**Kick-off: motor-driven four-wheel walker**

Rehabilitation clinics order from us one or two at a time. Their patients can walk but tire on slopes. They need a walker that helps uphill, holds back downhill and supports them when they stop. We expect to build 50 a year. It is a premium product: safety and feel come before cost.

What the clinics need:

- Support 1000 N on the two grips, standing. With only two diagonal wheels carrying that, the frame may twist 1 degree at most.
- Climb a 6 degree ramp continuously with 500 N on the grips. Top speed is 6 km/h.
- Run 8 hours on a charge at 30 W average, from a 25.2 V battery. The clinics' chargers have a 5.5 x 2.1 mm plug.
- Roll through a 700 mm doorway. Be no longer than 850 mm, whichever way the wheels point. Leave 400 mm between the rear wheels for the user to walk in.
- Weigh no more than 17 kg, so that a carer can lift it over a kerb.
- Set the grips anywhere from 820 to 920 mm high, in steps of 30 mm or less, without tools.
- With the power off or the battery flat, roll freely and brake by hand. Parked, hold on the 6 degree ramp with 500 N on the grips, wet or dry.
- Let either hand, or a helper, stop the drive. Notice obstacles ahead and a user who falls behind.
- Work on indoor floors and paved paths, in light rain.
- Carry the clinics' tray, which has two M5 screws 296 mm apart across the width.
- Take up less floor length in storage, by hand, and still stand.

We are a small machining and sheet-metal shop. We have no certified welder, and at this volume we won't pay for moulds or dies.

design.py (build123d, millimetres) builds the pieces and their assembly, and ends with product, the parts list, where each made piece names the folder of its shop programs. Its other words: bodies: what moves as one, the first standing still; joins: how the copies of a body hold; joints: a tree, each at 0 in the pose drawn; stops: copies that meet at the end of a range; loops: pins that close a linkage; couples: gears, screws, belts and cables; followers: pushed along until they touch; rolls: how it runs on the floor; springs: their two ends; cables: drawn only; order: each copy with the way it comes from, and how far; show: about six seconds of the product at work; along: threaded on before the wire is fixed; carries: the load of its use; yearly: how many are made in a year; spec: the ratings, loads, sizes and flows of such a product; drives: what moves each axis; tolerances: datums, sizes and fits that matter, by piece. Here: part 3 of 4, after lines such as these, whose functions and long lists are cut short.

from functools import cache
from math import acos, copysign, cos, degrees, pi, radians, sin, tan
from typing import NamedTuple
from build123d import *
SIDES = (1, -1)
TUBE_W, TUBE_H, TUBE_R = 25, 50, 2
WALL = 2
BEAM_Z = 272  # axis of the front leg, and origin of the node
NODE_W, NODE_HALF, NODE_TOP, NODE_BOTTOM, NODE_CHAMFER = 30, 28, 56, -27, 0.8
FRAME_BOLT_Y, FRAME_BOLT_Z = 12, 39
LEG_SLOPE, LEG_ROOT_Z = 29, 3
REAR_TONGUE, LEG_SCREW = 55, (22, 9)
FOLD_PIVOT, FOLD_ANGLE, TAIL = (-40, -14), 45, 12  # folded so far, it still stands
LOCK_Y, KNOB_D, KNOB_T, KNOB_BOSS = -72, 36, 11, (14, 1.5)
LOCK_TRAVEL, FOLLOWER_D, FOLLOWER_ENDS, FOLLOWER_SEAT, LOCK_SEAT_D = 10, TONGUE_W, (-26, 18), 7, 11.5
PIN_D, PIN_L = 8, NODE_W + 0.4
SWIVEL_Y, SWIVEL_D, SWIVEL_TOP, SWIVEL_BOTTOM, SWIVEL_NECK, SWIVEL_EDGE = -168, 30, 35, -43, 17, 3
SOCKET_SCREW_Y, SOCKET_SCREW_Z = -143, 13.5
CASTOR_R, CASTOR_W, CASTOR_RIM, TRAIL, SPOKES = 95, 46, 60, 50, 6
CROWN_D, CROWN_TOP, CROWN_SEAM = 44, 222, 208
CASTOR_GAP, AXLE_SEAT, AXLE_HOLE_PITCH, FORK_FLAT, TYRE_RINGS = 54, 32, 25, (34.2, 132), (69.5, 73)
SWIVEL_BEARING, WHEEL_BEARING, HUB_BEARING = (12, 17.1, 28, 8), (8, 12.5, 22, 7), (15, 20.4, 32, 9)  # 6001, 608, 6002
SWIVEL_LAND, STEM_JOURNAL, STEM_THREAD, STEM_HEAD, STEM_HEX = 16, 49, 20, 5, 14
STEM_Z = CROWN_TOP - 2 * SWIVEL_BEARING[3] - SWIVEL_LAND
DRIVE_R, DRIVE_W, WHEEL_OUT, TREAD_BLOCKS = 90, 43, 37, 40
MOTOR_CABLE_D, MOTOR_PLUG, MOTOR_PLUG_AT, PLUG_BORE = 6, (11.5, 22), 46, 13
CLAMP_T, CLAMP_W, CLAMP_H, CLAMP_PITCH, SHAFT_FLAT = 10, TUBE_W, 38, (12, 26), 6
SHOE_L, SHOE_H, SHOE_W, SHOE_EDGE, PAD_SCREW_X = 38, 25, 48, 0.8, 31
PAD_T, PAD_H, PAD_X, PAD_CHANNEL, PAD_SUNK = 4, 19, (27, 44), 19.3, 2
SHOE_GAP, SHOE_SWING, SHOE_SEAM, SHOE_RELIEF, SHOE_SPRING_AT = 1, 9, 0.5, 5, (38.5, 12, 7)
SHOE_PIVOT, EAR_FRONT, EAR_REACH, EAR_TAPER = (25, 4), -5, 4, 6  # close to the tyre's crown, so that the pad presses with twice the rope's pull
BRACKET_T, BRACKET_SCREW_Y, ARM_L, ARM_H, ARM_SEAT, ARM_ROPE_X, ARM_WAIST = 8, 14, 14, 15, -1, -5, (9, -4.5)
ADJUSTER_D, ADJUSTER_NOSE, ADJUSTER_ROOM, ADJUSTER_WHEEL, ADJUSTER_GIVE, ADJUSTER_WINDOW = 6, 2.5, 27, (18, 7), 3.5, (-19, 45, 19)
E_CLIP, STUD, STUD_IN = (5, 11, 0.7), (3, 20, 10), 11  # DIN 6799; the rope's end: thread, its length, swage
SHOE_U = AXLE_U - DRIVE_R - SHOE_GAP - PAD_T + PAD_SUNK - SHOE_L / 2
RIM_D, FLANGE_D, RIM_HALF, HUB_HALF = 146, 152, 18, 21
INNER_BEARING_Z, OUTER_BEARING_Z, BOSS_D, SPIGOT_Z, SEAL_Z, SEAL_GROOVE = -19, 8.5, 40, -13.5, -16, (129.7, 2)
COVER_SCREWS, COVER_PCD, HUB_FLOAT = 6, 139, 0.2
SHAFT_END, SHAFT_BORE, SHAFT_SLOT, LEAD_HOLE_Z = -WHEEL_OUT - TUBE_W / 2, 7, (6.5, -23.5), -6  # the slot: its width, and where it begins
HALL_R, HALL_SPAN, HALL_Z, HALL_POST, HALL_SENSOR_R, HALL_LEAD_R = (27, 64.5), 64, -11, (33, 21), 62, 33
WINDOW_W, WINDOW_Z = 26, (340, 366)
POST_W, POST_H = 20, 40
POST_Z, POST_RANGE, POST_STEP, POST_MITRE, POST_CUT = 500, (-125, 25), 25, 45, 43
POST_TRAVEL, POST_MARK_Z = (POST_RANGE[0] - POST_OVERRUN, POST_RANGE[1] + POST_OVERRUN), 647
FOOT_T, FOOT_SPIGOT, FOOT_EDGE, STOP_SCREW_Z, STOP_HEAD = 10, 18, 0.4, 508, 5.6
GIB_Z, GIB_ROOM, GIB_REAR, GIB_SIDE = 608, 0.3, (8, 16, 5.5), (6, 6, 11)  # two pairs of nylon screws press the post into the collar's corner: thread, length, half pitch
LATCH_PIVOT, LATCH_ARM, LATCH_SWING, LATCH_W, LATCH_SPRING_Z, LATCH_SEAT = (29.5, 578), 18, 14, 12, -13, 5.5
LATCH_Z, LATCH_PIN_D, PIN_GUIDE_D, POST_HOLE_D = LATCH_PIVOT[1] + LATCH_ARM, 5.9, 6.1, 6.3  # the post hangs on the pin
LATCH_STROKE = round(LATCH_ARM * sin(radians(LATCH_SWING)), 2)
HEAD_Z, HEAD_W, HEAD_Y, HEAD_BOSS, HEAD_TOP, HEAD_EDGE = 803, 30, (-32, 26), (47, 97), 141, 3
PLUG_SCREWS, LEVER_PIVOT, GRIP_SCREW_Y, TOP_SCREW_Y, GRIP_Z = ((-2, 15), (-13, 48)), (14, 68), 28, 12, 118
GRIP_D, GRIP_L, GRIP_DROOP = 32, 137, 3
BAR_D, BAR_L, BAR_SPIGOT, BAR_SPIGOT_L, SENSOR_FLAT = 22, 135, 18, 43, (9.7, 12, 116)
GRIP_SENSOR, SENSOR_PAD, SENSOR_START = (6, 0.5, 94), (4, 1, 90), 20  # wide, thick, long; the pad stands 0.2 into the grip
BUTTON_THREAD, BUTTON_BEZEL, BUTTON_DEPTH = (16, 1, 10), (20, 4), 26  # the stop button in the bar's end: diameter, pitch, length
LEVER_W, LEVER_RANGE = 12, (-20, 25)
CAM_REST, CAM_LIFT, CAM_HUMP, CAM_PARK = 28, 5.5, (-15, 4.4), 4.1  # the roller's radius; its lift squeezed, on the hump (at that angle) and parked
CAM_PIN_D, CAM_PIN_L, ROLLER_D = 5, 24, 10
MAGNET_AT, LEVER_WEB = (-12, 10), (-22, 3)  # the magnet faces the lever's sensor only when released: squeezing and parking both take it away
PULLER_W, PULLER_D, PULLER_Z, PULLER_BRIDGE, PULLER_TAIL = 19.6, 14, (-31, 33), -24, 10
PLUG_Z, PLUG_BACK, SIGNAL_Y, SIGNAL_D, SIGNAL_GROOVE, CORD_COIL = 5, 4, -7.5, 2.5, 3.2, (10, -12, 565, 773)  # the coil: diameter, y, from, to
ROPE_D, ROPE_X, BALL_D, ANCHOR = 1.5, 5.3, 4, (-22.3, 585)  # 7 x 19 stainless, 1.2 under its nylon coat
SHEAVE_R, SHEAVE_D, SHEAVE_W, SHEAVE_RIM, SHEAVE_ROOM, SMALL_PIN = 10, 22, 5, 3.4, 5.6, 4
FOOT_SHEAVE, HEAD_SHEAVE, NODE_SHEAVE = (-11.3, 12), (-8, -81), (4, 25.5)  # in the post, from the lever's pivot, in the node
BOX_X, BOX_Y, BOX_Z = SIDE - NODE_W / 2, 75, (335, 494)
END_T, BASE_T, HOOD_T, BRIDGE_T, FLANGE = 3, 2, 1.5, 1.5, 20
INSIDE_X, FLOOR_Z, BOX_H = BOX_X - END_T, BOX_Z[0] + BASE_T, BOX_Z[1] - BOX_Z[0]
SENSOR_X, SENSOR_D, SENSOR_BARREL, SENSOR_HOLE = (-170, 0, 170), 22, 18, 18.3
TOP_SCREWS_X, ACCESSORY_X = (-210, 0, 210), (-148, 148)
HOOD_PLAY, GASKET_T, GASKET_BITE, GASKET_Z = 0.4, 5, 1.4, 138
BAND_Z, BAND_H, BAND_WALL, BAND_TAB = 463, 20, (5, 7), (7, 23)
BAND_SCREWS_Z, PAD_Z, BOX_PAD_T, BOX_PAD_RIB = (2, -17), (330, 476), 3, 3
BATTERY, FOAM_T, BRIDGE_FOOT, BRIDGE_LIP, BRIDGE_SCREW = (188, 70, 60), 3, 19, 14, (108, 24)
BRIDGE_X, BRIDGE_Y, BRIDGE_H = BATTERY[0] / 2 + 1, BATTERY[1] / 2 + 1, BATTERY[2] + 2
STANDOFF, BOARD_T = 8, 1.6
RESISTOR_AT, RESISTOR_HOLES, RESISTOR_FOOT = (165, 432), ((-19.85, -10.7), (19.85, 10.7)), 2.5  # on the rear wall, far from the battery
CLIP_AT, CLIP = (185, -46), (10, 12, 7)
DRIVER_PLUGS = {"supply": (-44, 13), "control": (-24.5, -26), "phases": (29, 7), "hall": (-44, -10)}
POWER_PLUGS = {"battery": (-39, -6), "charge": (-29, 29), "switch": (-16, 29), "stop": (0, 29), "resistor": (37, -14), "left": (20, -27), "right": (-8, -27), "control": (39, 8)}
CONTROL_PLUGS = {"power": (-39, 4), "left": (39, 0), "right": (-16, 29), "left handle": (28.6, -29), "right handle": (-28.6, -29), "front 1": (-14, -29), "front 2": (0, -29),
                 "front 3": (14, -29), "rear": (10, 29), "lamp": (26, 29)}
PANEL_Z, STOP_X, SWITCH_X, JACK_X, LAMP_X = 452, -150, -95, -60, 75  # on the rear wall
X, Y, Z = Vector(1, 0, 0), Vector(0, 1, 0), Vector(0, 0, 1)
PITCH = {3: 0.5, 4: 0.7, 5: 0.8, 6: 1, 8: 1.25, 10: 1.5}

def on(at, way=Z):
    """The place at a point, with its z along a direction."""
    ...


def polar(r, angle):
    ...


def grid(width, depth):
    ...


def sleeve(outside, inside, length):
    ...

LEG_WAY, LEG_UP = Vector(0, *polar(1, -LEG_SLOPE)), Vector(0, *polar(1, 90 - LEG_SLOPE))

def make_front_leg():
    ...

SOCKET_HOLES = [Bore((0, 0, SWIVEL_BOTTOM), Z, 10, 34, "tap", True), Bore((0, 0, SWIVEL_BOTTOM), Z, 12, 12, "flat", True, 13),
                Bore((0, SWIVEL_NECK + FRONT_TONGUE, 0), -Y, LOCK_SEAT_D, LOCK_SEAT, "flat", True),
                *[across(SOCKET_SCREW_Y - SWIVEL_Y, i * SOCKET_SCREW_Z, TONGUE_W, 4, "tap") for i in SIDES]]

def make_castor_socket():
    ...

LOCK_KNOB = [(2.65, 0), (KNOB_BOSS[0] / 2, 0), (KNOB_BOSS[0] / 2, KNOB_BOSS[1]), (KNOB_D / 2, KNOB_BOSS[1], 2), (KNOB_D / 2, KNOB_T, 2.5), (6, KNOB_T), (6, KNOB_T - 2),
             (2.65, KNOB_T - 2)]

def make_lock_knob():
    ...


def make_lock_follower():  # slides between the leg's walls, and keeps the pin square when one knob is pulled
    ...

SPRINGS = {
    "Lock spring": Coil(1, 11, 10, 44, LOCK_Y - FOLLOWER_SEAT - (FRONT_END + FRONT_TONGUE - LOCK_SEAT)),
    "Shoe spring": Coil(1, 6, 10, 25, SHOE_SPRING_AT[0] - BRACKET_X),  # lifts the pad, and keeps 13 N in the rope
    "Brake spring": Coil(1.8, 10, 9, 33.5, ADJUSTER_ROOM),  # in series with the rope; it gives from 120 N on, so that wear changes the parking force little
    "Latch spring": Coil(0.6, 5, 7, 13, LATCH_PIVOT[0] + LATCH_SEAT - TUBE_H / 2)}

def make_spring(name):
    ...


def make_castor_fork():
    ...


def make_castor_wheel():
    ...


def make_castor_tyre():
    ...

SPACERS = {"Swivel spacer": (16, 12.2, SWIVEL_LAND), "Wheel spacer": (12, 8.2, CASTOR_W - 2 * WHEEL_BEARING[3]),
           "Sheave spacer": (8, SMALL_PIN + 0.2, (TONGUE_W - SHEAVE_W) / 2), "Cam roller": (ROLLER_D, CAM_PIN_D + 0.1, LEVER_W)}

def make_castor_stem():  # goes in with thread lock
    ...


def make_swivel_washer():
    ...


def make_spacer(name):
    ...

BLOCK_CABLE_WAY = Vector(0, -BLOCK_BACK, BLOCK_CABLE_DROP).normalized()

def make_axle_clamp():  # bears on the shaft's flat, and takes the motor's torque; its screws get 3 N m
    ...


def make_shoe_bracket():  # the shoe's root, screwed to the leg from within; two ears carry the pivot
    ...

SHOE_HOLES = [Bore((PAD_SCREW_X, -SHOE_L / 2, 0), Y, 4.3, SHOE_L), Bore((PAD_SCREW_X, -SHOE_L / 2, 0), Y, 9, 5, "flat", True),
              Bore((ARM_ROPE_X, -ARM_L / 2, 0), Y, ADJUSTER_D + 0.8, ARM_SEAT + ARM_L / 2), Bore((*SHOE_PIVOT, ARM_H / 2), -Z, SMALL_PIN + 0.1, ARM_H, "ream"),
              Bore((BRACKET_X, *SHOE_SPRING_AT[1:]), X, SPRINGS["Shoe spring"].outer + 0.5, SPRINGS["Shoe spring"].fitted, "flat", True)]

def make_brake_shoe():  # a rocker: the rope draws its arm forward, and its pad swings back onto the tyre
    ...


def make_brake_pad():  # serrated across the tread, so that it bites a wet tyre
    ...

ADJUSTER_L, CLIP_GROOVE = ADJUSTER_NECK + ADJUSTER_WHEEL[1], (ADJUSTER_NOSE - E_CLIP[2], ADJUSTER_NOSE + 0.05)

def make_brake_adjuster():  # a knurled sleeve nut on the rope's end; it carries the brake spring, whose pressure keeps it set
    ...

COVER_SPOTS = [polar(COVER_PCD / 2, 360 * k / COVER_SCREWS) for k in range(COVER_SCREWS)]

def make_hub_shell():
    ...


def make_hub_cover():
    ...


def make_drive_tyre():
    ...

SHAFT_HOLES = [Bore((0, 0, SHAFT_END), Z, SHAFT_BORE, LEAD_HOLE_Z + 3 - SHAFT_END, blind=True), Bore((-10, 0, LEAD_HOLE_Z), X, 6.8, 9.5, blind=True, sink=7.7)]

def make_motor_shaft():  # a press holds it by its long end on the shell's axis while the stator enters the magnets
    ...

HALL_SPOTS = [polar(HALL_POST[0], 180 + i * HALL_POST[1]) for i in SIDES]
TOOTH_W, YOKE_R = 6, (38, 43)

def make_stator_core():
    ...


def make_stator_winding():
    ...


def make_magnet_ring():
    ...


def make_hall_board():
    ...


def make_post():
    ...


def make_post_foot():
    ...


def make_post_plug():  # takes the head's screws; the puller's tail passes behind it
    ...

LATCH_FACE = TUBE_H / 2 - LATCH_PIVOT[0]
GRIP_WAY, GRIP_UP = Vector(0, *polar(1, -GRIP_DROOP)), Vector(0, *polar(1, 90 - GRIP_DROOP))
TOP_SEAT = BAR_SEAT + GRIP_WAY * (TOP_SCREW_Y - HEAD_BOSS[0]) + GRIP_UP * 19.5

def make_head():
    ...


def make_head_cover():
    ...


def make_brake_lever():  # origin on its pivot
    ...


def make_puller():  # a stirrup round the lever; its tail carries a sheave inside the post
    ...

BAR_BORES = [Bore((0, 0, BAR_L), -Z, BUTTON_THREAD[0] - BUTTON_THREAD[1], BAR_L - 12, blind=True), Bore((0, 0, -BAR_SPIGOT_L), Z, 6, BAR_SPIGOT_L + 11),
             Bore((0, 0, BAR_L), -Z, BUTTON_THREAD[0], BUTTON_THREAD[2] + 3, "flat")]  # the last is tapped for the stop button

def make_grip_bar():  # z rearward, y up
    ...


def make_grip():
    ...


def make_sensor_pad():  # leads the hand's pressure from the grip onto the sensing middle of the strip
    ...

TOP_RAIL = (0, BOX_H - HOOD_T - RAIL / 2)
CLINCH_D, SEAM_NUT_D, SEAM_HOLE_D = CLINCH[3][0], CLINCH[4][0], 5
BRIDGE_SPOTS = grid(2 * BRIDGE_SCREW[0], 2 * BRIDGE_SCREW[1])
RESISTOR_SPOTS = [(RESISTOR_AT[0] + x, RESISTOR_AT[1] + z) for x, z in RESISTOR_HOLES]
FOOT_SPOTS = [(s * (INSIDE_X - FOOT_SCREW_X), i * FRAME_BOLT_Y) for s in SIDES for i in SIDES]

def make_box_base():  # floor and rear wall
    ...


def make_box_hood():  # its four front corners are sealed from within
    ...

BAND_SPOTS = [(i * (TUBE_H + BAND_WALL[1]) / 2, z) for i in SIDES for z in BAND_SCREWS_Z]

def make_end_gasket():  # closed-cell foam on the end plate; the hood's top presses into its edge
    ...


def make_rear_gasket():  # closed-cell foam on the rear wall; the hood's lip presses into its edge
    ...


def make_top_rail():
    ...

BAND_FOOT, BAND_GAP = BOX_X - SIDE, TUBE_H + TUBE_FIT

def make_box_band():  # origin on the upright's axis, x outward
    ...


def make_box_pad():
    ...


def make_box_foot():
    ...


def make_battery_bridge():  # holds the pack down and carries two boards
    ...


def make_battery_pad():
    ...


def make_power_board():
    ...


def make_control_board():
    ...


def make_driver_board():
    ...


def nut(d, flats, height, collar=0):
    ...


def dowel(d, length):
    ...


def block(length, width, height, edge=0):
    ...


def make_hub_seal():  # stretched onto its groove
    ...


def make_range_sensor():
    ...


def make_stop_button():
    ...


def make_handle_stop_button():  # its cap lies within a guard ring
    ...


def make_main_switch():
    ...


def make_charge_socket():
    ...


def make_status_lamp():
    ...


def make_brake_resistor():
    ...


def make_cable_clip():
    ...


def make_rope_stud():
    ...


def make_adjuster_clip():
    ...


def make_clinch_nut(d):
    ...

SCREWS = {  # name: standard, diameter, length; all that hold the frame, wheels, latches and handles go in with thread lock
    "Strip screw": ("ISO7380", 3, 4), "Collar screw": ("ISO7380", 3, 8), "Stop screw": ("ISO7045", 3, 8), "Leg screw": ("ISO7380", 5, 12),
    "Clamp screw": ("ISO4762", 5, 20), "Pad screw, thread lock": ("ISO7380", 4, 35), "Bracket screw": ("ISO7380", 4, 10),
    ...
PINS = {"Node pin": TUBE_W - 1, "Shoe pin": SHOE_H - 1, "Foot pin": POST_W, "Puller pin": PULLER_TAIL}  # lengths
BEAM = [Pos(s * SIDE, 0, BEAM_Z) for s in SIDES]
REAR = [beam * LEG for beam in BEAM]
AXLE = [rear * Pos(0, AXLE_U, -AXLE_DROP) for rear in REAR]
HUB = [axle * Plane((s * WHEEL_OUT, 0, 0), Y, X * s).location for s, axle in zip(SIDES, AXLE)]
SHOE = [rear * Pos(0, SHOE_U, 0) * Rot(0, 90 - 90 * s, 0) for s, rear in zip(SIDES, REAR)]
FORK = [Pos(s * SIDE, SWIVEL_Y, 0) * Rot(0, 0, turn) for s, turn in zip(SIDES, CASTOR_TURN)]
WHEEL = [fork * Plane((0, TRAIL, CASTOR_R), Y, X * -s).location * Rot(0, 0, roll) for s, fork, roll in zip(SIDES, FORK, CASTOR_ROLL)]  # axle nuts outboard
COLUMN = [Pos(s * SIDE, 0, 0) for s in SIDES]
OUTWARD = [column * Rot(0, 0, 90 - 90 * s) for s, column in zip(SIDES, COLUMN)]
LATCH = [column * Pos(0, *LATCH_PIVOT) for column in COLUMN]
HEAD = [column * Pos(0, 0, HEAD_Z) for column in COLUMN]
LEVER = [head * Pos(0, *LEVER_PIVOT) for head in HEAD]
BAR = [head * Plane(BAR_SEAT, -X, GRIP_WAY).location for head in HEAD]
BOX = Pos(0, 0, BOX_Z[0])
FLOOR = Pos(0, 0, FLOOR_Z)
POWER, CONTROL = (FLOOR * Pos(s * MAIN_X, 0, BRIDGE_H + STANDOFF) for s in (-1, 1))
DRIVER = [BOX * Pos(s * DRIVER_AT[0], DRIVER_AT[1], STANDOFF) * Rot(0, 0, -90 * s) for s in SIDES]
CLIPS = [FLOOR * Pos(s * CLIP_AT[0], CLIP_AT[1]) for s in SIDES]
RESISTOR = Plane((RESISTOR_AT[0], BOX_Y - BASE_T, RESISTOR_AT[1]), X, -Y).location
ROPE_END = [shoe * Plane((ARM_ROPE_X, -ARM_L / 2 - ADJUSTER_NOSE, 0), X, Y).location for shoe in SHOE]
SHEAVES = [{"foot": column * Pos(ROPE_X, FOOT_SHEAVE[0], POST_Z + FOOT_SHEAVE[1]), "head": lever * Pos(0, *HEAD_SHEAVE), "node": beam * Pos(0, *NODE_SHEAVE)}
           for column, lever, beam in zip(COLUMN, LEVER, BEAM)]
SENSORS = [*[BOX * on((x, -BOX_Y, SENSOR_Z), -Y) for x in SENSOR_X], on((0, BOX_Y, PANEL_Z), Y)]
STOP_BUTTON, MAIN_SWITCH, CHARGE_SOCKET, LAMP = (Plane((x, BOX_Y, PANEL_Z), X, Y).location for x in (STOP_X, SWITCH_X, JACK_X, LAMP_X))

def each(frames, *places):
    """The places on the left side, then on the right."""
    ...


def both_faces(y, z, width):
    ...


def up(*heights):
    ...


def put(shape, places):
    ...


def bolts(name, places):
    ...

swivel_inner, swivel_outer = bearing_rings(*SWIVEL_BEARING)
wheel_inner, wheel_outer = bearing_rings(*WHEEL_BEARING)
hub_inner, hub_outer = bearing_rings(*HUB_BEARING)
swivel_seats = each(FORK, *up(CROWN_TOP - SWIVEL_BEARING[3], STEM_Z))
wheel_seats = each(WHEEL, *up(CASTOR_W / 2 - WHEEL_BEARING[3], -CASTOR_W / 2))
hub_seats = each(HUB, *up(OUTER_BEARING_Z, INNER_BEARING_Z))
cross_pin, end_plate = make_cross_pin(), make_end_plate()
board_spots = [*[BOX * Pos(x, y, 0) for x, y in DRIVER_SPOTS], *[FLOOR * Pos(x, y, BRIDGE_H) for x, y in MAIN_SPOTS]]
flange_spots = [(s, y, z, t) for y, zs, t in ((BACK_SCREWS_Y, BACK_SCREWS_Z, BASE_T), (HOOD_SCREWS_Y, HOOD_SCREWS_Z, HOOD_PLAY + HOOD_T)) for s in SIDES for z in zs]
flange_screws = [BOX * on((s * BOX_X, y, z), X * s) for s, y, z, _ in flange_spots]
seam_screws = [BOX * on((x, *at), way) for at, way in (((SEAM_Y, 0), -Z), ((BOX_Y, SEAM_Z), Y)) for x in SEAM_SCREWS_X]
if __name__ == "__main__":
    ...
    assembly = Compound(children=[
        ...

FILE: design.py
        *put(make_axle_clamp(), each(AXLE, Plane((0, SHAFT_FLAT, 0), X, Y).location)),  # Axle clamp
        *bolts("Clamp screw", each(AXLE, *[on((x, SHAFT_FLAT + CLAMP_T, z), Y) for x, z in grid(*CLAMP_PITCH)])),  # Clamp screw
        *put(make_brake_shoe(), SHOE),  # Brake shoe
        *put(make_brake_pad(), each(SHOE, Plane((PAD_SCREW_X, SHOE_L / 2 - PAD_SUNK, 0), X, Y).location)),  # Brake pad
        *bolts("Pad screw, thread lock", each(SHOE, on((PAD_SCREW_X, SHOE_HOLES[1].depth - SHOE_L / 2, 0), -Y))),  # Pad screw, thread lock
        *put(make_shoe_bracket(), SHOE),  # Shoe bracket
        *put(dowel(SMALL_PIN, PINS["Shoe pin"]), each(SHOE, Pos(*SHOE_PIVOT, -PINS["Shoe pin"] / 2))),  # Shoe pin
        *bolts("Bracket screw", each(SHOE, *[on((TUBE_W / 2 - WALL, i * BRACKET_SCREW_Y, 0), -X) for i in SIDES])),  # Bracket screw
        *put(make_spring("Shoe spring"), each(SHOE, on(SHOE_SPRING_AT, -X))),  # Shoe spring
        *put(make_brake_adjuster(), ROPE_END),  # Brake adjuster
        *put(make_spring("Brake spring"), each(SHOE, on((ARM_ROPE_X, ARM_SEAT, 0), Y))),  # Brake spring
        *put(make_adjuster_clip(), each(ROPE_END, *up(CLIP_GROOVE[0]))),  # Adjuster clip
        *put(make_rope_stud(), each(ROPE_END, on((0, 0, STUD_IN), -Z))),  # Rope stud
        *put(make_motor_shaft(), HUB),  # Motor shaft
        *put(sleeve(SHAFT_HOLES[1].d, 5.8, 7), each(HUB, on((-11.5, 0, LEAD_HOLE_Z), X))),  # Lead sleeve
        *put(make_stator_core(), HUB),  # Stator core
        *put(make_stator_winding(), HUB),  # Stator winding
        *put(make_hall_board(), each(HUB, *up(HALL_Z - BOARD_T))),  # Hall board
        *bolts("Hall screw", each(HUB, *[on((x, y, HALL_Z - BOARD_T), -Z) for x, y in HALL_SPOTS])),  # Hall screw
        *put(hub_inner, hub_seats),  # Hub bearing inner
        *put(hub_outer, hub_seats),  # Hub bearing outer
        *put(make_hub_shell(), HUB),  # Hub shell
        *put(make_magnet_ring(), HUB),  # Magnet ring
        *put(make_hub_cover(), HUB),  # Hub cover
        *put(make_hub_seal(), each(HUB, *up(SEAL_Z))),  # Hub seal

        *bolts("Cover screw, thread lock", each(HUB, *[on((x, y, -HUB_HALF), -Z) for x, y in COVER_SPOTS])),  # Cover screw, thread lock
        *put(make_drive_tyre(), HUB),  # Drive tyre
        *put(make_front_leg(), BEAM),  # Front leg
        *put(make_castor_socket(), each(BEAM, Pos(0, SWIVEL_Y, 0))),  # Castor socket
        *bolts("Socket screw", each(BEAM, *[p for i in SIDES for p in both_faces(SOCKET_SCREW_Y, i * SOCKET_SCREW_Z, TUBE_W)])),  # Socket screw
        *[frame * on((-PIN_L / 2, *at), X) * cross_pin for beam, lever in zip(BEAM, LEVER) for frame, at in ((beam, FOLD_PIVOT), (beam, (LOCK_Y, 0)), (lever, (0, 0)))],  # Cross pin
        *bolts("Pivot screw, thread lock", [frame * p for beam, lever in zip(BEAM, LEVER) for frame, at in ((beam, FOLD_PIVOT), (lever, (0, 0))) for p in both_faces(*at, PIN_L)]),  # Pivot screw, thread lock
        *put(make_lock_follower(), each(BEAM, Plane((0, LOCK_Y, 0), X, -Y).location)),  # Lock follower
        *put(make_spring("Lock spring"), each(BEAM, on((0, LOCK_Y - FOLLOWER_SEAT, 0), -Y))),  # Lock spring
        *put(make_lock_knob(), each(BEAM, *both_faces(LOCK_Y, 0, PIN_L))),  # Lock knob
        *bolts("Knob screw, thread lock", each(BEAM, *both_faces(LOCK_Y, 0, PIN_L + 2 * LOCK_KNOB[-1][1]))),  # Knob screw, thread lock
        *put(make_castor_stem(), each(FORK, *up(STEM_Z))),  # Castor stem
        *put(make_swivel_washer(), each(FORK, *up(CROWN_TOP))),  # Swivel washer
        *put(make_spacer("Swivel spacer"), each(FORK, *up(STEM_Z + SWIVEL_BEARING[3]))),  # Swivel spacer
        *put(swivel_inner, swivel_seats),  # Swivel bearing inner
        *put(swivel_outer, swivel_seats),  # Swivel bearing outer
        *put(make_castor_fork(), FORK),  # Castor fork
        *put(make_castor_wheel(), WHEEL),  # Castor wheel
        *put(make_castor_tyre(), WHEEL),  # Castor tyre
        *put(wheel_inner, wheel_seats),  # Wheel bearing inner
        *put(wheel_outer, wheel_seats),  # Wheel bearing outer
        *put(make_spacer("Wheel spacer"), each(WHEEL, *up(WHEEL_BEARING[3] - CASTOR_W / 2))),  # Wheel spacer
        *bolts("Axle bolt", each(WHEEL, *up(AXLE_SEAT))),  # Axle bolt
        *put(nut(8, 13, 6.8, 2.4), each(WHEEL, on((0, 0, -AXLE_SEAT), -Z))),  # Axle nut
        *put(make_post(), each(COLUMN, *up(POST_Z))),  # Post
        *put(make_post_foot(), each(COLUMN, *up(POST_Z))),  # Post foot
        *put(dowel(SMALL_PIN, PINS["Foot pin"]), [side["foot"] * on((-ROPE_X - POST_W / 2, 0, 0), X) for side in SHEAVES]),  # Foot pin
        *bolts("Stop screw", each(COLUMN, on((0, POST_H / 2, STOP_SCREW_Z), Y))),  # Stop screw
        *put(make_post_plug(), HEAD),  # Post plug
        *put(make_head(), HEAD),  # Head
        *put(make_head_cover(), HEAD),  # Head cover
        *bolts("Head screw, thread lock", each(HEAD, *[p for at in (*PLUG_SCREWS, (GRIP_SCREW_Y, GRIP_Z)) for p in both_faces(*at, HEAD_W)])),  # Head screw, thread lock
        *bolts("Top screw", each(HEAD, on(TOP_SEAT, GRIP_UP))),  # Top screw
        *put(make_grip_bar(), BAR),  # Grip bar
        *put(make_grip(), BAR),  # Grip
        *put(block(*GRIP_SENSOR), each(BAR, Pos(0, SENSOR_FLAT[0] + GRIP_SENSOR[1] / 2, SENSOR_START))),  # Grip sensor
        *put(make_sensor_pad(), each(BAR, Plane((0, SENSOR_FLAT[0] + GRIP_SENSOR[1], SENSOR_START + GRIP_SENSOR[2] / 2), X, Y).location)),  # Sensor pad
        *put(make_handle_stop_button(), each(BAR, *up(BAR_L))),  # Handle stop button
        *put(make_brake_lever(), LEVER),  # Brake lever
        *put(dowel(6, 3), each(LEVER, on((LEVER_W / 2, *MAGNET_AT), -X))),  # Lever magnet
        *put(block(8, 8, 3), each(LEVER, Plane((POST_W / 2, *MAGNET_AT), Y, -X).location)),  # Lever sensor
        *put(make_puller(), LEVER),  # Puller
        *put(dowel(CAM_PIN_D, CAM_PIN_L), each(LEVER, on((-CAM_PIN_L / 2, 0, CAM_REST), X))),  # Cam pin
        *put(make_spacer("Cam roller"), each(LEVER, on((-LEVER_W / 2, 0, CAM_REST), X))),  # Cam roller
        *put(dowel(SMALL_PIN, PINS["Puller pin"]), each(LEVER, on((-PULLER_TAIL / 2, *HEAD_SHEAVE), X))),  # Puller pin
        BOX * make_box_base(),  # Box base-1
        BOX * make_box_hood(),  # Box hood-1
        *[BOX * Plane.YZ.offset(x).location * end_plate for x in (INSIDE_X, -BOX_X)],  # End plate
        BOX * Pos(0, *TOP_RAIL) * make_top_rail(),  # Top rail-1
        *put(make_cable_clip(), CLIPS),  # Cable clip
        *put(make_end_gasket(), [BOX * Plane.YZ.offset(x).location for x in (INSIDE_X - GASKET_T, -INSIDE_X)]),  # End gasket
        BOX * Plane.XZ.offset(BASE_T - BOX_Y).location * make_rear_gasket(),  # Rear gasket-1
        *bolts("Rail screw", [BOX * on((s * BOX_X, *TOP_RAIL), X * s) for s in SIDES]),  # Rail screw
        *bolts("Seam screw", seam_screws),  # Seam screw
        *put(make_clinch_nut(4), each(seam_screws, on((0, 0, -BASE_T - HOOD_T), -Z))),  # Seam nut
        *put(make_clinch_nut(3), [*[BOX * on((s * (INSIDE_X - t), y, z), X * -s) for s, y, z, t in flange_spots], *[FLOOR * Pos(x, y, BRIDGE_T) for x, y in BRIDGE_SPOTS], *[on((x, BOX_Y, z), Y) for x, z in RESISTOR_SPOTS]]),  # Clinch nut
        *bolts("Box screw", [*flange_screws[:6], *[BOX * on((x, y, 0), -Z) for x, y in BRIDGE_SPOTS]]),  # Box screw
        *bolts("Hood screw", [*flange_screws[6:], *[Pos(x, 0, BOX_Z[1]) for x in TOP_SCREWS_X]]),  # Hood screw
        *put(make_box_pad(), [BOX * Plane.YZ.offset(x).location for x in (BOX_X, -BOX_X - BOX_PAD_T)]),  # Box pad
        *put(make_box_band(), each(OUTWARD, *up(BAND_Z))),  # Box band
        *bolts("Band screw", each(OUTWARD, *[on((BAND_FOOT - END_T, y, BAND_Z + z), -X) for y, z in BAND_SPOTS])),  # Band screw
        *put(make_box_foot(), each(OUTWARD, Pos(BAND_FOOT - END_T, 0, BOX_Z[0]))),  # Box foot
        *bolts("Frame bolt", each(OUTWARD, *[on((NODE_W / 2, i * FRAME_BOLT_Y, BEAM_Z + FRAME_BOLT_Z), X) for i in SIDES])),  # Frame bolt
        *bolts("Foot screw", [FLOOR * Pos(x, y, 0) for x, y in FOOT_SPOTS]),  # Foot screw
        FLOOR * block(*BATTERY, 4),  # Battery-1
        FLOOR * Pos(0, 0, BRIDGE_H - FOAM_T) * make_battery_pad(),  # Battery pad-1
        FLOOR * make_battery_bridge(),  # Battery bridge-1
        *put(sleeve(CLINCH_D, 3, STANDOFF), board_spots),  # Standoff
        *put(make_driver_board(), DRIVER),  # Driver board
        POWER * make_power_board(),  # Power board-1
        CONTROL * make_control_board(),  # Control board-1
        *bolts("Board screw", each(board_spots, *up(STANDOFF + BOARD_T))),  # Board screw
        RESISTOR * make_brake_resistor(),  # Brake resistor-1
        *bolts("Resistor screw", [RESISTOR * Pos(x, y, RESISTOR_FOOT) for x, y in RESISTOR_HOLES]),  # Resistor screw
        *put(make_range_sensor(), SENSORS),  # Range sensor
        *put(nut(SENSOR_BARREL, 24, 4), [place * on((0, 0, -t), -Z) for place, t in zip(SENSORS, (HOOD_T, HOOD_T, HOOD_T, BASE_T))]),  # Sensor nut
        STOP_BUTTON * make_stop_button(),  # Stop button-1
        STOP_BUTTON * on((0, 0, -BASE_T), -Z) * nut(22, 27, 4),  # Button nut-1
        MAIN_SWITCH * make_main_switch(),  # Main switch-1
        CHARGE_SOCKET * make_charge_socket(),  # Charge socket-1
        LAMP * make_status_lamp(),  # Status lamp-1
        *put(nut(8, 13, 4), each((CHARGE_SOCKET, LAMP), on((0, 0, -BASE_T), -Z))),  # Socket nut
    ])


# ================================================================ product
def made(material, finish, *names):
    return {name: {"folder": name.lower().replace(" ", "_"), "material": material, "finish": finish} for name in names}


def bought(what, finish, material, grams, **more):
    return {"bought": what, "finish": finish, "material": material, "grams": grams, **more}


def thread(male, d, pitch, start, end):
    return {"male": male, "d": d, "pitch": pitch, "from": start, "to": end}


SILVER, BLACK_METAL, BLACK_PLASTIC = "aluminium", "black anodised", "#1b1c1e plastic"
MOTOR = "frameless outrunner hub motor 24 V 120 W, 120 x 12 mm, 27 slots, 30 poles"
CASTOR_WHEEL = "wheelchair castor wheel 190 x 46 with ribbed tyre"
PIECES = {
    **made("aluminium 6061-T6", SILVER, "Node", "Castor socket", "Axle block", "Axle clamp", "Post plug", "Puller", "Box foot", "Grip bar", "Top rail"),
    **made("aluminium 6063-T6", SILVER, "Upright left", "Upright right", "Front leg", "Rear leg left", "Rear leg right"),
    **made("aluminium 6063-T6", BLACK_METAL, "Post"),
    **made("aluminium 6061-T6", BLACK_METAL, "Head", "Head cover", "Brake lever", "Latch", "Box band", "Shoe bracket", "Hub shell", "Hub cover"),
    **made("aluminium 5052-H32", SILVER, "Box base", "Box hood", "End plate", "Battery bridge"),
    **made("stainless steel 303", "stainless steel", "Cross pin", "Latch pin", "Swivel washer", "Frame dowel", "Brake adjuster", *SPACERS),
    **made("stainless steel 304", "stainless steel", "Guide strip", "Stop strip", "Brake pad", *SPRINGS),
    **made("alloy steel 42CrMo4", "zinc steel", "Castor stem", "Motor shaft"),
    **made("acetal (POM)", BLACK_PLASTIC, "Lock knob", "Lock follower", "Brake shoe", "Post foot", "Collar"),
    **made("rubber EPDM", "black rubber", "Box pad", "Sensor pad"),
    **made("foam", "black rubber", "Battery pad", "End gasket", "Rear gasket"),
    **made("FR4", "green plastic", "Hall board", "Driver board", "Power board", "Control board"),
    **{name: {"bought": f"{standard} M{d}x{length}", "finish": "stainless steel"} for name, (standard, d, length) in SCREWS.items()},
    **{f"{name} bearing {ring}": {"bought": f"BEARING {size}"} for name, size in (("Swivel", 6001), ("Wheel", 608), ("Hub", 6002)) for ring in ("inner", "outer")},
    "Cam pin": {"bought": f"ISO2338 {CAM_PIN_D}x{CAM_PIN_L}"},
    **{name: {"bought": f"ISO2338 {SMALL_PIN}x{length}"} for name, length in PINS.items()},
    "Adjuster clip": {"bought": f"DIN6799 {E_CLIP[0]}"},
    "Lever magnet": {"bought": "MAGNET 6x3"},
    "Hub seal": {"bought": "ORING 128x1.5"},
    "Axle nut": {"bought": "ISO7040 M8"},
    "Socket nut": {"bought": "ISO4035 M8x1"},
    "Clinch nut": {"bought": "CLINCH M3"},
    "Seam nut": {"bought": "CLINCH M4"},
    "Standoff": {"bought": f"STANDOFF M3x{STANDOFF}"},
    "Main switch": {"bought": "SWITCH rocker"},
    "Charge socket": {"bought": "JACK 5.5x2.1"},
    "Stator core": bought(MOTOR, "steel", "electrical steel M270-35A", 480, threads=[thread(False, 3, 0.5, [x, y, HALL_Z], [x, y, HALL_Z + 7]) for x, y in HALL_SPOTS]),
    "Stator winding": bought(MOTOR, "copper", "copper", 220),
    "Magnet ring": bought(MOTOR, "steel", "mild steel S235", 245),
    "Drive tyre": bought("solid rubber tyre 180 x 43 for a 146 mm rim", "black rubber", "rubber NR", 340),
    "Castor fork": bought("wheelchair castor fork for 190 mm wheels, three axle holes", BLACK_PLASTIC, "PA6-GF30", 190),
    "Castor wheel": bought(CASTOR_WHEEL, BLACK_PLASTIC, "PA6-GF30", 150),
    "Castor tyre": bought(CASTOR_WHEEL, "black rubber", "TPU", 260),
    "Grip": bought(f"open-ended handlebar grip for a {BAR_D} mm bar, {GRIP_L} long", "black rubber", "TPE", 60),
    "Lead sleeve": bought("rubber cable sleeve 6.8 x 5.8 x 7", "black rubber", "rubber CR", 0.1),  # potted round the leads, so that the shaft's bore lets no water in
    **{name: bought(f"nylon set screw M{d} x {length}, flat point", BLACK_PLASTIC, "PA6", grams, threads=[thread(True, d, PITCH[d], [0, 0, 0], [0, 0, -length])])
       for name, (d, length, _), grams in (("Rear gib screw", GIB_REAR, 0.8), ("Side gib screw", GIB_SIDE, 0.2))},
    "Cable clip": bought("self-adhesive cable clip for 2.5 mm cable", BLACK_PLASTIC, "PA6", 1),
    "Sheave": bought("oiled bronze rope sheave 22 x 5, bore 4, for 1.5 mm rope", "bronze", "sintered bronze", 10),
    "Rope ball": bought("swaged ball end 4 mm for 1.2 mm wire rope", "stainless steel", "stainless steel 304", 0.3),
    "Rope stud": bought("swaged threaded end M3 x 20 for 1.2 mm wire rope", "stainless steel", "stainless steel 304", 1.5,
                        threads=[thread(True, STUD[0], PITCH[STUD[0]], [0, 0, 0], [0, 0, STUD[1]])]),
    "Motor plug": bought("moulded hub motor plug, keyed, IP66, 3 contacts 15 A and 6 signal contacts", BLACK_PLASTIC, "PVC", 4),
    "Motor socket": bought("moulded hub motor socket, keyed, IP66, 3 contacts 15 A and 6 signal contacts", BLACK_PLASTIC, "PVC", 4),
    "Plug wrap": bought("self-adhesive foam harness tape 22 x 1.2", "black rubber", "foam", 0.2),  # round the mated plugs, squeezed in their bore
    "Grip sensor": bought("force-sensing resistor strip 6 x 94, to 150 N, 3.3 V", BLACK_PLASTIC, "PET", 1),
    "Lever sensor": bought("potted linear Hall sensor 3.3 V, 5 mV/mT, with leads", BLACK_PLASTIC, "PBT-GF30", 1),
    "Battery": bought("lithium-ion battery 7S4P 25.2 V 14 Ah with protection board and thermistor", "#2f5fb0 plastic", "PVC", 1500),
    "Brake resistor": bought("aluminium-housed brake resistor 22 ohm 50 W with 70 C thermal cut-out", "#c9a23a paint", "aluminium 6063-T6", 33),
    "Range sensor": bought("ultrasonic range sensor M18 x 1, 5 V 0.1 W", BLACK_PLASTIC, "PBT-GF30", 15, threads=[thread(True, SENSOR_BARREL, 1, [0, 0, 0], [0, 0, -20])]),
    "Sensor nut": bought("sensor lock nut M18 x 1", BLACK_PLASTIC, "PA6", 2, threads=[thread(False, SENSOR_BARREL, 1, [0, 0, 0], [0, 0, 4])]),
    "Stop button": bought("emergency stop button 22 mm, latching, 1 NC 30 V 3 A", "#c0281e plastic", "PC", 30, threads=[thread(True, 22, 1, [0, 0, 0], [0, 0, -14])]),
    "Handle stop button": bought("latching stop button M16 x 1, IP67, 1 NC 30 V 0.5 A gold contact, ring light 2 V 5 mA, with plug-in lead", "#c0281e plastic", "PC", 10,
                                 threads=[thread(True, *BUTTON_THREAD[:2], [0, 0, 0], [0, 0, -BUTTON_THREAD[2]])]),
    "Status lamp": bought("panel LED indicator M8 x 1, green, 2 V 5 mA", "green plastic", "PC", 4, threads=[thread(True, 8, 1, [0, 0, 0], [0, 0, -12])]),
    "Button nut": bought("panel nut M22 x 1", BLACK_PLASTIC, "PA6", 3, threads=[thread(False, 22, 1, [0, 0, 0], [0, 0, 4])]),
}

for dark in ("Axle bolt", "Axle nut", "Pad screw, thread lock", "Shoe pin"):
    PIECES[dark]["finish"] = "blackened steel"
PIECES["Castor stem"]["threads"] = [thread(True, 10, PITCH[10], [0, 0, STEM_JOURNAL + 3], [0, 0, STEM_JOURNAL + STEM_THREAD])]
PIECES["Grip bar"]["threads"] = [thread(False, *BUTTON_THREAD[:2], [0, 0, BAR_L], [0, 0, BAR_L - BAR_BORES[2].depth])]
PIECES["Castor socket"]["threads"] = [thread(False, 10, PITCH[10], [0, 0, SWIVEL_BOTTOM + SOCKET_HOLES[1].depth], [0, 0, SWIVEL_BOTTOM + SOCKET_HOLES[0].depth])]

PER_SIDE = {"Strip screw": 5, "Leg screw": 5, "Clamp screw": 4, "Bracket screw": 2, "Hall screw": 2, "Cover screw, thread lock": COVER_SCREWS, "Socket screw": 4,
            "Cross pin": 3, "Pivot screw, thread lock": 4, "Lock knob": 2, "Knob screw, thread lock": 2, "Sheave": 3, "Sheave spacer": 2, "Head screw, thread lock": 6, "Band screw": 4,
            "Frame bolt": 2, "Frame dowel": 2, "Foot screw": 2, "Rear gib screw": 2, "Side gib screw": 2,
            **{f"{name} bearing {ring}": 2 for name in ("Hub", "Swivel", "Wheel") for ring in ("inner", "outer")}}
HANDS = ("left", "right")


def copies(name, first, last):
    return [f"{name}-{n}" for n in range(first, last + 1)]


def step(names, way=None, travel=20):
    names = [names] if isinstance(names, str) else names
    return {"put": names, **({"from": [round(v, 4) for v in way], "travel": travel} if way else {})}


def spot(frame, *point):
    return [round(v, 2) for v in (frame * Pos(*point)).position]


def heading(frame, way):
    return [round(v, 4) for v in ((frame * Pos(way)).position - frame.position).normalized()]

class Side:
    """What one side frame adds to the product."""

    def __init__(self, k):
        self.k, self.s, self.hand = k, SIDES[k], HANDS[k]
        self.out, self.upright, self.leg = X * self.s, f"Upright {self.hand}-1", f"Rear leg {self.hand}-1"

    def all(self, *names):
        return [c for name in names for n in [PER_SIDE.get(name, 1)] for c in copies(name, self.k * n + 1, (self.k + 1) * n)]

    def one(self, name, index=0):
        return self.all(name)[index]

    def named(self, what):
        return what if what == "frame" else f"{self.hand} {what}"

    def bodies(self):
        pivots = self.all("Pivot screw, thread lock")
        return {self.named(body): members for body, members in {
            "drive wheel": self.all("Hub shell", "Hub cover", "Hub seal", "Cover screw, thread lock", "Drive tyre", "Magnet ring", "Hub bearing outer"),
            "front leg": self.all("Front leg", "Castor socket", "Socket screw", "Lock spring", "Castor stem", "Swivel washer", "Swivel spacer", "Swivel bearing inner"),
            "leg lock": [self.one("Cross pin", 1), *self.all("Lock follower", "Lock knob", "Knob screw, thread lock")],
            "castor": self.all("Castor fork", "Swivel bearing outer", "Wheel bearing inner", "Wheel spacer", "Axle bolt", "Axle nut"),
            "castor wheel": self.all("Castor wheel", "Castor tyre", "Wheel bearing outer"),
            "handle": [*self.all("Post", "Post foot", "Foot pin", "Stop screw", "Post plug", "Head", "Head cover", "Head screw, thread lock", "Top screw", "Grip bar", "Grip", "Grip sensor",
                                 "Sensor pad", "Handle stop button", "Lever sensor"), self.one("Cross pin", 2), *pivots[2:]],
            "latch": self.all("Latch"),
            "latch pin": self.all("Latch pin"),
            "lever": self.all("Brake lever", "Lever magnet"),
            "puller": self.all("Puller", "Cam pin", "Puller pin"),
            "roller": self.all("Cam roller"),
            **{f"{name} sheave": [copy] for name, copy in zip(SHEAVES[self.k], self.all("Sheave"))},
            "shoe": self.all("Brake shoe", "Brake pad", "Pad screw, thread lock"),
            "rope end": self.all("Brake adjuster", "Adjuster clip", "Rope stud")}.items()}

    def joints(self):
        k = self.k

        def joint(name, kind, parent, child, frame, point, way, **more):
            return {"name": self.named(name), "type": kind, "on": self.named(parent), "moves": self.named(child), "at": spot(frame, *point), "axis": heading(frame, way), **more}

        return [
            joint("drive", "hinge", "frame", "drive wheel", AXLE[k], (self.s * WHEEL_OUT, 0, 0), X),
            joint("fold", "hinge", "frame", "front leg", BEAM[k], (0, *FOLD_PIVOT), X, range=[0, FOLD_ANGLE], lifted=True, after={self.named("lock"): LOCK_TRAVEL},
                  holds_by=[self.one("Cross pin", 1), self.one("Node")]),
            joint("lock", "slide", "front leg", "leg lock", BEAM[k], (0, LOCK_Y, 0), -Y, range=[0, LOCK_TRAVEL]),
            joint("swivel", "hinge", "front leg", "castor", FORK[k], (0, 0, CROWN_SEAM), Z),
            joint("castor axle", "hinge", "castor", "castor wheel", WHEEL[k], (0, 0, 0), Z),
            joint("height latch", "hinge", "frame", "latch", LATCH[k], (0, 0, 0), -X, range=[0, LATCH_SWING]),
            joint("height pin", "slide", "frame", "latch pin", LATCH[k], (0, 0, LATCH_ARM), Y, range=[0, LATCH_STROKE]),
            joint("height", "slide", "frame", "handle", COLUMN[k], (0, 0, LATCH_Z), Z, range=list(POST_TRAVEL), after={self.named("height latch"): LATCH_SWING},
                  holds_by=[self.one("Latch pin"), self.one("Post")]),
            joint("brake lever", "hinge", "handle", "lever", LEVER[k], (0, 0, 0), X, range=list(LEVER_RANGE), holds_by=[self.one("Cam roller"), self.one("Brake lever")]),
            joint("brake pull", "slide", "handle", "puller", LEVER[k], (0, 0, 0), Z, range=[0, CAM_LIFT]),
            joint("cam roller", "hinge", "puller", "roller", LEVER[k], (0, 0, CAM_REST), X),
            *[joint(f"{name} sheave", "hinge", parent, f"{name} sheave", place, (0, 0, 0), X) for (name, place), parent in zip(SHEAVES[k].items(), ("handle", "puller", "frame"))],
            joint("brake", "hinge", "frame", "shoe", SHOE[k], (*SHOE_PIVOT, 0), Z, range=[0, SHOE_SWING]),
            joint("brake spring", "slide", "shoe", "rope end", SHOE[k], (ARM_ROPE_X, ARM_SEAT, 0), -Y, range=[0, ADJUSTER_GIVE])]

    def stops(self):
        one = self.one
        return [{"joint": self.named(joint), "at": at, "between": between} for joint, ends, between in (
            ("fold", (0, FOLD_ANGLE), [one("Front leg"), one("Node")]), ("lock", (0, LOCK_TRAVEL), [one("Cross pin", 1), one("Front leg")]),
            ("height latch", (0,), [one("Latch pin"), self.upright]), ("height latch", (LATCH_SWING,), [one("Latch"), self.upright]),
            ("height", POST_TRAVEL, [one("Stop screw"), one("Stop strip")]),
            ("brake lever", LEVER_RANGE[:1], [one("Brake lever"), one("Head")]), ("brake lever", LEVER_RANGE[1:], [one("Brake lever"), one("Post plug")]),
            ("brake spring", (0,), [one("Adjuster clip"), one("Brake shoe")])) for at in ends]

    def springs(self):
        k = self.k
        return [{"copy": self.one(name), "from": [self.named(a), spot(frame, *seat)], "to": [self.named(b), spot(frame, *(Vector(seat) + way * SPRINGS[name].fitted))]}
                for name, a, b, frame, seat, way in (("Lock spring", "leg lock", "front leg", BEAM[k], (0, LOCK_Y - FOLLOWER_SEAT, 0), -Y),
                                                     ("Shoe spring", "shoe", "frame", SHOE[k], SHOE_SPRING_AT, -X),
                                                     ("Brake spring", "shoe", "rope end", SHOE[k], (ARM_ROPE_X, ARM_SEAT, 0), Y),
                                                     ("Latch spring", "frame", "latch", LATCH[k], (0, LATCH_FACE, LATCH_SPRING_Z), Y))]

    def joins(self):
        one = self.one
        seats = [(one("Hub bearing outer", i), one(seat)) for i, seat in enumerate(("Hub shell", "Hub cover"))]
        seats += [(ring, one(seat)) for name, seat in (("Swivel", "Castor fork"), ("Wheel", "Castor wheel")) for ring in self.all(f"{name} bearing outer")]
        seats += [(one(pin), one(seat)) for pin, seat in (("Cam pin", "Puller"), ("Puller pin", "Puller"), ("Foot pin", "Post foot"), ("Shoe pin", "Shoe bracket"),
                                                         ("Plug wrap", "Axle block"), ("Post foot", "Post"))]
        seats += [(one("Node pin"), self.upright), (one("Collar"), self.upright), *[(pin, seat) for pin in self.all("Frame dowel") for seat in (one("Node"), self.upright)]]
        bonds = [(one(a), one(b)) for a, b in (("Magnet ring", "Hub shell"), ("Stator core", "Motor shaft"), ("Drive tyre", "Hub shell"), ("Grip", "Grip bar"),
                                               ("Grip sensor", "Grip bar"), ("Sensor pad", "Grip sensor"), ("Lever sensor", "Head"), ("Lever magnet", "Brake lever"), ("Box pad", "End plate"),
                                               ("End gasket", "End plate"), ("Lead sleeve", "Motor shaft"), ("Plug wrap", "Motor plug"), ("Plug wrap", "Motor socket"))]
        bonds += [(one("Cable clip"), "Box base-1")]
        return [[*pair, "press"] for pair in seats] + [[*pair, "glue"] for pair in bonds]

    def order(self):
        one, out, k = self.one, self.out, self.k
        axle, inner = Vector(heading(WHEEL[k], Z)), -self.out

        def built(name, steps, way, travel):
            return [{"group": self.named(name), "steps": steps}, step("@" + self.named(name), way, travel)]

        def from_both(name, part=slice(None), travel=20):
            names = self.all(name)[part]
            return [step(names[::2], X, travel), step(names[1::2], -X, travel)]

        def bearing(name, index, way, travel=12):
            return step([one(f"{name} bearing {ring}", index) for ring in ("inner", "outer")], way, travel)

        strips, legs, pins, sheaves = self.all("Strip screw"), self.all("Leg screw"), self.all("Cross pin"), self.all("Sheave")
        plug_way = Vector(heading(AXLE[k], BLOCK_CABLE_WAY))
        stator = [step(one("Motor shaft")), step(one("Lead sleeve"), -LEG_WAY, 10), step(self.all("Stator core", "Stator winding"), out, 35), step(one("Hall board"), inner, 45),
                  step(self.all("Hall screw"), inner, 10)]
        hub = [step(one("Hub shell")), bearing("Hub", 0, inner, 40), step(one("Magnet ring"), inner, 30), step(one("Drive tyre"), inner, 45), *built("stator", stator, inner, 45),
               *built("hub cover", [step(one("Hub cover")), bearing("Hub", 1, out), step(one("Hub seal"), out, 10)], inner, 45), step(self.all("Cover screw, thread lock"), inner, 12)]
        front_leg = [step(one("Front leg")), *built("lock slider", [step(one("Lock follower")), step(one("Lock spring"), -Y, 15)], -Y, 110), step(pins[1], X, 35),
                     step(one("Castor socket"), -Y, 55), *from_both("Socket screw")]
        fork = [step(one("Castor fork")), bearing("Swivel", 0, Z), step(one("Swivel spacer"), -Z, 160), bearing("Swivel", 1, -Z, 160), step(one("Castor stem"), -Z, 210),
                step(one("Swivel washer"), Z, 40)]
        wheel = [step(self.all("Castor wheel", "Castor tyre")), bearing("Wheel", 0, axle), step(one("Wheel spacer"), -axle, 45), bearing("Wheel", 1, -axle)]
        upright = [step(self.upright), step(one("Stop strip"), Z, 315), step(strips[3:], Y, 8), step(sheaves[2], -Z), step(self.all("Sheave spacer"), -Z), step(one("Node pin"), out, 30)]
        shoe = [step(one("Brake shoe")), step(one("Brake pad"), LEG_WAY, 6), step(one("Pad screw, thread lock"), -LEG_WAY, 45), step(one("Shoe spring"), inner, 30),
                step(one("Shoe bracket"), inner, 35), step(one("Shoe pin"), -LEG_UP, 30)]
        adjuster = [{"group": self.named("adjuster"), "steps": [step(one("Brake adjuster")), step(one("Brake spring"), -LEG_WAY, 40)]},
                    {"put": ["@" + self.named("adjuster")], "path": [list(LEG_WAY * 8.7), list(inner * 25)]}, step(one("Adjuster clip"), inner, 15)]
        post = [step(one("Post")), step(sheaves[0], -Z, 25), step(one("Post foot"), -Z), step(one("Foot pin"), X, 25)]
        puller = [step(one("Puller")), step(sheaves[1], -Z), step(one("Puller pin"), X, 12)]
        head = [step(one("Head")), step(one("Lever sensor"), -X, 25), step(one("Grip bar"), GRIP_WAY, 50), step(one("Top screw"), GRIP_UP), step(one("Grip sensor"), GRIP_UP, 5),
                step(one("Sensor pad"), GRIP_UP, 5), step(one("Handle stop button"), GRIP_WAY, 30), step(one("Grip"), GRIP_WAY, 145)]
        frame = [  # the motor's harness and the rope are laid in as the tubes go together
            step(one("Node")), *built("upright", upright, Z, 45), step(self.all("Frame dowel"), out, 35),
            step(self.leg, LEG_WAY, 75), *from_both("Leg screw", slice(2)), step(legs[2], -LEG_UP),
            *built("brake shoe", shoe, out, 30), step(self.all("Bracket screw"), inner, 35), *adjuster, step(one("Rope stud"), -LEG_WAY, 15),
            step(one("Axle block"), LEG_WAY, 50), step(legs[3:], inner),
            *built("motor plugs", [step(one("Motor socket")), step(one("Motor plug"), plug_way), {"put": [one("Plug wrap")], "in_place": "wound"}], plug_way, 80),
            *built("hub drive", hub, LEG_WAY, 25), step(one("Axle clamp"), LEG_WAY, 10), step(self.all("Clamp screw"), LEG_WAY, 25),
            *built("front leg set", front_leg, -Y, 55), step(pins[0], out, 35), *from_both("Pivot screw, thread lock", slice(2)), *from_both("Lock knob", travel=5),
            *from_both("Knob screw, thread lock", travel=25),
            *built("fork", fork, -Z, 40), *built("castor wheel set", wheel, -Z, 140), step(one("Axle bolt"), axle, 80), step(one("Axle nut"), -axle, 15),
            *built("post", post, Z, 120), step(one("Stop screw"), Y, 15), step(one("Guide strip"), Z, 520), step(strips[:3], -Y, 8), step(one("Rope ball"), -Y, 8),
            step(one("Collar"), Z, 315), step(one("Collar screw"), -Y, 12), step(self.all("Rear gib screw"), Y), step(self.all("Side gib screw"), -X, 10),
            *built("latch set", [step(one("Latch")), step(one("Latch pin"), Z, 10), step(one("Latch spring"), -Y, 12)], Y, 25), step(one("Latch pivot"), -X, 30),
            *built("puller set", puller, Z, 95), step(one("Post plug"), Z, 100), *built("brake lever set", [step(one("Brake lever")), step(one("Lever magnet"), X, 5)], Z, 50),
            step(one("Cam roller"), Z, 15), step(one("Cam pin"), X, 25), *built("head", head, X, 30), step(pins[2], -X, 35), step(one("Head cover"), -X, 10),
            *from_both("Head screw, thread lock"), *from_both("Pivot screw, thread lock", slice(2, 4))]
        return [step(one("Box pad"), out, 5), *built("side frame", frame, out, 30), step(self.all("Frame bolt"), out, 45),
                {"put": [one("Box band")], "path": [[0, 0, 6], list(out * 35)]}, step(self.all("Band screw"), inner, 15)]

    def cables(self):
        k, s = self.k, self.s
        at = lambda frame, point, way, body="frame": [self.named(body), spot(frame, *point), heading(frame, way)]
        near = lambda x, y, z, way, body="frame": at(COLUMN[k], (s * x, y, z), Vector(s * way[0], *way[1:]), body)
        inward, rising, falling = (-1, 0, 0), (0, 0, 1), (0, 0, -1)

        def in_hub(start, y, z):
            """A lead from its terminal through the sleeve into the jacket of the motor's cable; y and z are its place in the bundle."""
            return [*start, *[at(HUB[k], (x, y, LEAD_HOLE_Z + z), X) for x in (-13, -7)], at(HUB[k], (z, y, LEAD_HOLE_Z - 7), -Z)]

        phases = [in_hub([at(HUB[k], (*polar(YOKE_R[1] - 2, angle), LEAD_HOLE_Z - 0.5), Vector(*polar(-1, angle)))], y, z) for angle, y, z in ((230, -1.7, 0), (218, 0, -1.7), (130, 1.7, 0))]
        hall = in_hub([at(HUB[k], (-HALL_LEAD_R, 0, HALL_Z), Z)], 0, 1.3)
        on_plug = lambda far: at(AXLE[k], BLOCK_CABLE_WAY * -far, -BLOCK_CABLE_WAY)
        motor = [at(HUB[k], (0, 0, LEAD_HOLE_Z - 7), -Z), at(HUB[k], (0, 0, -HUB_HALF), -Z), on_plug(WHEEL_OUT - HUB_HALF), on_plug(MOTOR_PLUG_AT - MOTOR_PLUG[1])]
        harness = [on_plug(MOTOR_PLUG_AT + MOTOR_PLUG[1]), *[at(REAR[k], (0, u, v), -Y) for u, v in ((SHOE_U, -17), (REAR_TONGUE + 10, -8.5), (-33, -8.5))],
                   near(0, -19.5, 308, rising), near(0, -19.5, 313, rising), near(-2, -9, 339, (-0.4, 0.5, 0.8)), near(-16, 2, 352, (-1, 0.35, 0.25)), near(-42, 2, 380, rising),
                   near(-42, 6, 410, rising), near(-62, 14, 430, inward), near(-82, 20, 410, falling)]
        tails = [[harness[-1], *plugged(DRIVER[k], DRIVER_PLUGS[plug])] for plug in ("phases", "hall")]

        def wrap(name, body, angles, hand):
            return [at(SHEAVES[k][name], (0, *polar(SHEAVE_R, a)), Vector(0, *polar(hand, a + 90)), body) for a in angles]

        rope = [at(COLUMN[k], (ROPE_X, *ANCHOR), -Z), *wrap("foot", "handle", (180, 270, 0), 1), *wrap("head", "puller", (180, 90, 0), -1),
                *wrap("node", "frame", (180, 210, 270 - LEG_SLOPE), 1),
                *[at(ROPE_END[k], (0, 0, STUD_IN - sum(STUD[1:]) - ahead), Z, body) for ahead, body in ((5, "shoe"), (0, "rope end"))]]
        for a, b in zip(rope[::3], rope[1::3]):  # it runs straight from sheave to sheave
            a[2] = b[2] = heading(Location(), Vector(b[1]) - Vector(a[1]))
        in_head = lambda point, way: at(HEAD[k], point, way, "handle")
        sensor = Vector(8.5, LEVER_PIVOT[0] + MAGNET_AT[0], LEVER_PIVOT[1] + MAGNET_AT[1])
        grip = [at(BAR[k], (0, SENSOR_FLAT[0], SENSOR_FLAT[1] + 8), -Z, "handle"), at(BAR[k], (0, 4, SENSOR_FLAT[1] + 4), Vector(0, -1, -0.5), "handle"),
                at(BAR[k], (0, 0, 0), -Z, "handle"), at(BAR[k], (0, 0, -BAR_SPIGOT_L), -Z, "handle"), in_head((6, -10, 105), -Z), in_head(sensor + Z * 4, -Z)]
        button = [*[at(BAR[k], (0, y, z), -Z, "handle") for y, z in ((0, BAR_L - BUTTON_DEPTH), (-1.7, SENSOR_START), (-1.7, -BAR_SPIGOT_L))],
                  in_head((7.7, -9, 104), -Z), in_head(sensor + Vector(0, 2, 4), -Z)]
        coil_d, coil_y, low, high = CORD_COIL
        coil = [near(0, coil_y, high, falling, "handle"), near(0, coil_y, low, falling)]
        upper = [in_head(sensor - Vector(0, SIGNAL_D, 4), -Z), in_head((7.5, SIGNAL_Y, 59), -Z), in_head((6.4, SIGNAL_Y, 50), -Z), in_head((6.4, SIGNAL_Y, PLUG_Z), -Z), coil[0]]
        to_box = [near(-15, -6, 352, inward)] if s > 0 else [near(1, -7, 355, (-1, -0.5, -1)), near(-15, -9, 352, inward)]  # the right cord crosses ahead of the rope
        lower = [coil[1], *[at(COLUMN[k], (-3, -3, z), -Z) for z in (low - 20, WINDOW_Z[1] - 3)], *to_box, near(-33, -26, 346, (0, -1, -0.2)),
                 *[at(CLIPS[k], (s * x, 0, CLIP[2] / 2), X * -s) for x in (CLIP[0], -CLIP[0])], near(-110, -52, 385, rising), near(-140, -46, 440, (-1, 0, 0.3)),
                 *plugged(CONTROL, CONTROL_PLUGS[f"{self.hand} handle"])]
        return [*[cable(1.7, lead) for lead in phases], cable(2.2, hall, GREY), cable(MOTOR_CABLE_D, motor), cable(MOTOR_CABLE_D, harness), cable(3.7, tails[0]),
                cable(2.2, tails[1], GREY), cable(ROPE_D, rope, "steel"), cable(1.5, grip, GREY), cable(1.5, button, GREY),
                cable(SIGNAL_D, upper, GREY), cable(coil_d, coil, GREY), cable(SIGNAL_D, lower, GREY)]


def cable(d, through, finish="black rubber"):
    return {"d": d, "finish": finish, "through": through}


def plugged(place, at, leaving=False):
    """The last stretch of a cable, down into its plug on a board; or the first, up out of it."""
    points = [["frame", spot(place, *at, BOARD_T + z), [0, 0, 1 if leaving else -1]] for z in (18, 0)]
    return points[::-1] if leaving else points


def fixed(x, y, z, way):
    return ["frame", [x, y, z], list(way)]


def behind(place, depth, x=0):
    """A cable leaves the back of a panel part."""
    return [["frame", spot(place, x, 0, -z), heading(place, -Z)] for z in (depth, depth + 4)]


LEFT, RIGHT = BOTH = Side(0), Side(1)
RED, GREY = "#c0281e plastic", "grey plastic"
SERVICE_LOOPS = [[(-165, -32, 390, -Z), (-145, -42, 368, X), (-120, -60, 400, Z), (-70, -60, 472, X), (0, -42, 466, X)],
                 [(-14, -36, 420, -X), (-38, -55, 395, -Z), (0, -56, 360, X), (36, -56, 400, Z), (44, -44, 446, Y)],
                 [(172, -32, 390, -Z), (145, -42, 368, -X), (118, -60, 400, Z), (90, -45, 465, -X)]]

#   +24 V  battery, 21 to 29.4 V, 15 A fuse on the power board; the charge socket feeds it with 2 A through a fuse and a diode
#   VM     +24 V behind the contactor; the controller precharges it through a transistor, a resettable fuse and 47 ohm 5 W; 6.5 A to each driver board
#          by its red cable (8.5 A in the phases); the chopper puts 1.3 A, 39 W at most, into the brake resistor through its thermal cut-out
#   +12 V  regulator on each driver board, from VM, 40 mA: gate drivers, and 3.3 V for the three two-way shunt amplifiers and the Hall board
#   +5 V   converter behind the main switch, 0.4 A: range sensors, and the control board's 3.3 V regulator (0.15 A)
#   Drivers: sine PWM, RUN, three phase currents, Hall signals and winding temperature by one 13-core flat cable each to the control board
#   Motors: one 6 mm cable each, 3 x 0.75 mm2 and six signal cores, with a plug and socket in the axle block; the harness ends in a VH and a PH plug
#   Range sensors: one four-core cable each to the control board, the front ones with a loop that lets the hood be laid beside the box; status lamp: two cores
#   Stop buttons: the one on the box lies in series with the contactor's coil and the precharge; those in the grips' ends pull RUN low. Each cuts VM
#   RUN    holds the contactor and feeds both sides' gate enables. Comparators pull it low, whatever the controller does, when a stop button is pressed, a handle's
#          cord breaks or the supply fails. All transistors are then off: the wheels roll freely, and the hand brakes work as on any rollator
#   LEFT_RUN, RIGHT_RUN  enable one driver each. A window comparator with hysteresis passes only a released lever: squeezed past half way, parked,
#          with a broken core or without its magnet, that side's drive is off and its shoe does the braking
#   Control: the drives work only while both grips are held and neither lever is parked; the grips are zeroed at switch-on. They make up for slope and drag at the
#          speed that the user gives each wheel, and hold back on a ramp of one second when a grip is let go or the rear sensor finds the user falling behind.
#          The first half of a lever's travel doses its own motor's braking. A buzzer and the ring lights warn at 20% and 10% of charge; at 5% the help fades out
CABLES = [
    *LEFT.cables(), *RIGHT.cables(),
    cable(5, [fixed(-60, -BATTERY[1] / 2, 365, -Y), fixed(-70, -55, 385, Z), fixed(-78, -50, 430, Z), *plugged(POWER, POWER_PLUGS["battery"])], RED),
    cable(4, [*plugged(POWER, POWER_PLUGS["left"], True), fixed(40, -48, 448, X), fixed(130, 10, 420, X + Y - Z), *plugged(DRIVER[0], DRIVER_PLUGS["supply"])], RED),
    cable(4, [*plugged(POWER, POWER_PLUGS["right"], True), fixed(-95, -20, 448, -X), *plugged(DRIVER[1], DRIVER_PLUGS["supply"])], RED),
    cable(2, [*plugged(CONTROL, CONTROL_PLUGS["left"], True), fixed(105, 12, 435, X), *plugged(DRIVER[0], DRIVER_PLUGS["control"])], GREY),
    cable(2, [*plugged(CONTROL, CONTROL_PLUGS["right"], True), fixed(-20, 15, 468, -X), fixed(-108, 5, 440, -X - Z), *plugged(DRIVER[1], DRIVER_PLUGS["control"])], GREY),
    cable(2, [*plugged(POWER, POWER_PLUGS["control"], True), fixed(0, 4, 434, X), *plugged(CONTROL, CONTROL_PLUGS["power"])], GREY),
    cable(3, [fixed(*spot(RESISTOR, -35, 0, 8), -X), fixed(60, 46, 432, -X), fixed(-2, 10, 446, -Y), *plugged(POWER, POWER_PLUGS["resistor"])]),
    cable(3, [*behind(STOP_BUTTON, 30), fixed(-120, 20, 452, X), *plugged(POWER, POWER_PLUGS["stop"])], RED),
    cable(3, [*behind(MAIN_SWITCH, 17), fixed(-70, 35, 452, X), *plugged(POWER, POWER_PLUGS["switch"])], RED),
    cable(3, [*behind(CHARGE_SOCKET, 13), fixed(-45, 40, 452, X), *plugged(POWER, POWER_PLUGS["charge"])], RED),
    *[cable(3, [*behind(place, 25), *[fixed(*point) for point in loop], *plugged(CONTROL, CONTROL_PLUGS[f"front {n}"])]) for n, place, loop in zip((1, 2, 3), SENSORS, SERVICE_LOOPS)],
    cable(3, [*behind(SENSORS[3], 25), fixed(30, 32, 452, X), *plugged(CONTROL, CONTROL_PLUGS["rear"])]),
    cable(2, [*behind(LAMP, 12), fixed(LAMP_X - 2, 40, 448, -Y), *plugged(CONTROL, CONTROL_PLUGS["lamp"])], GREY)]
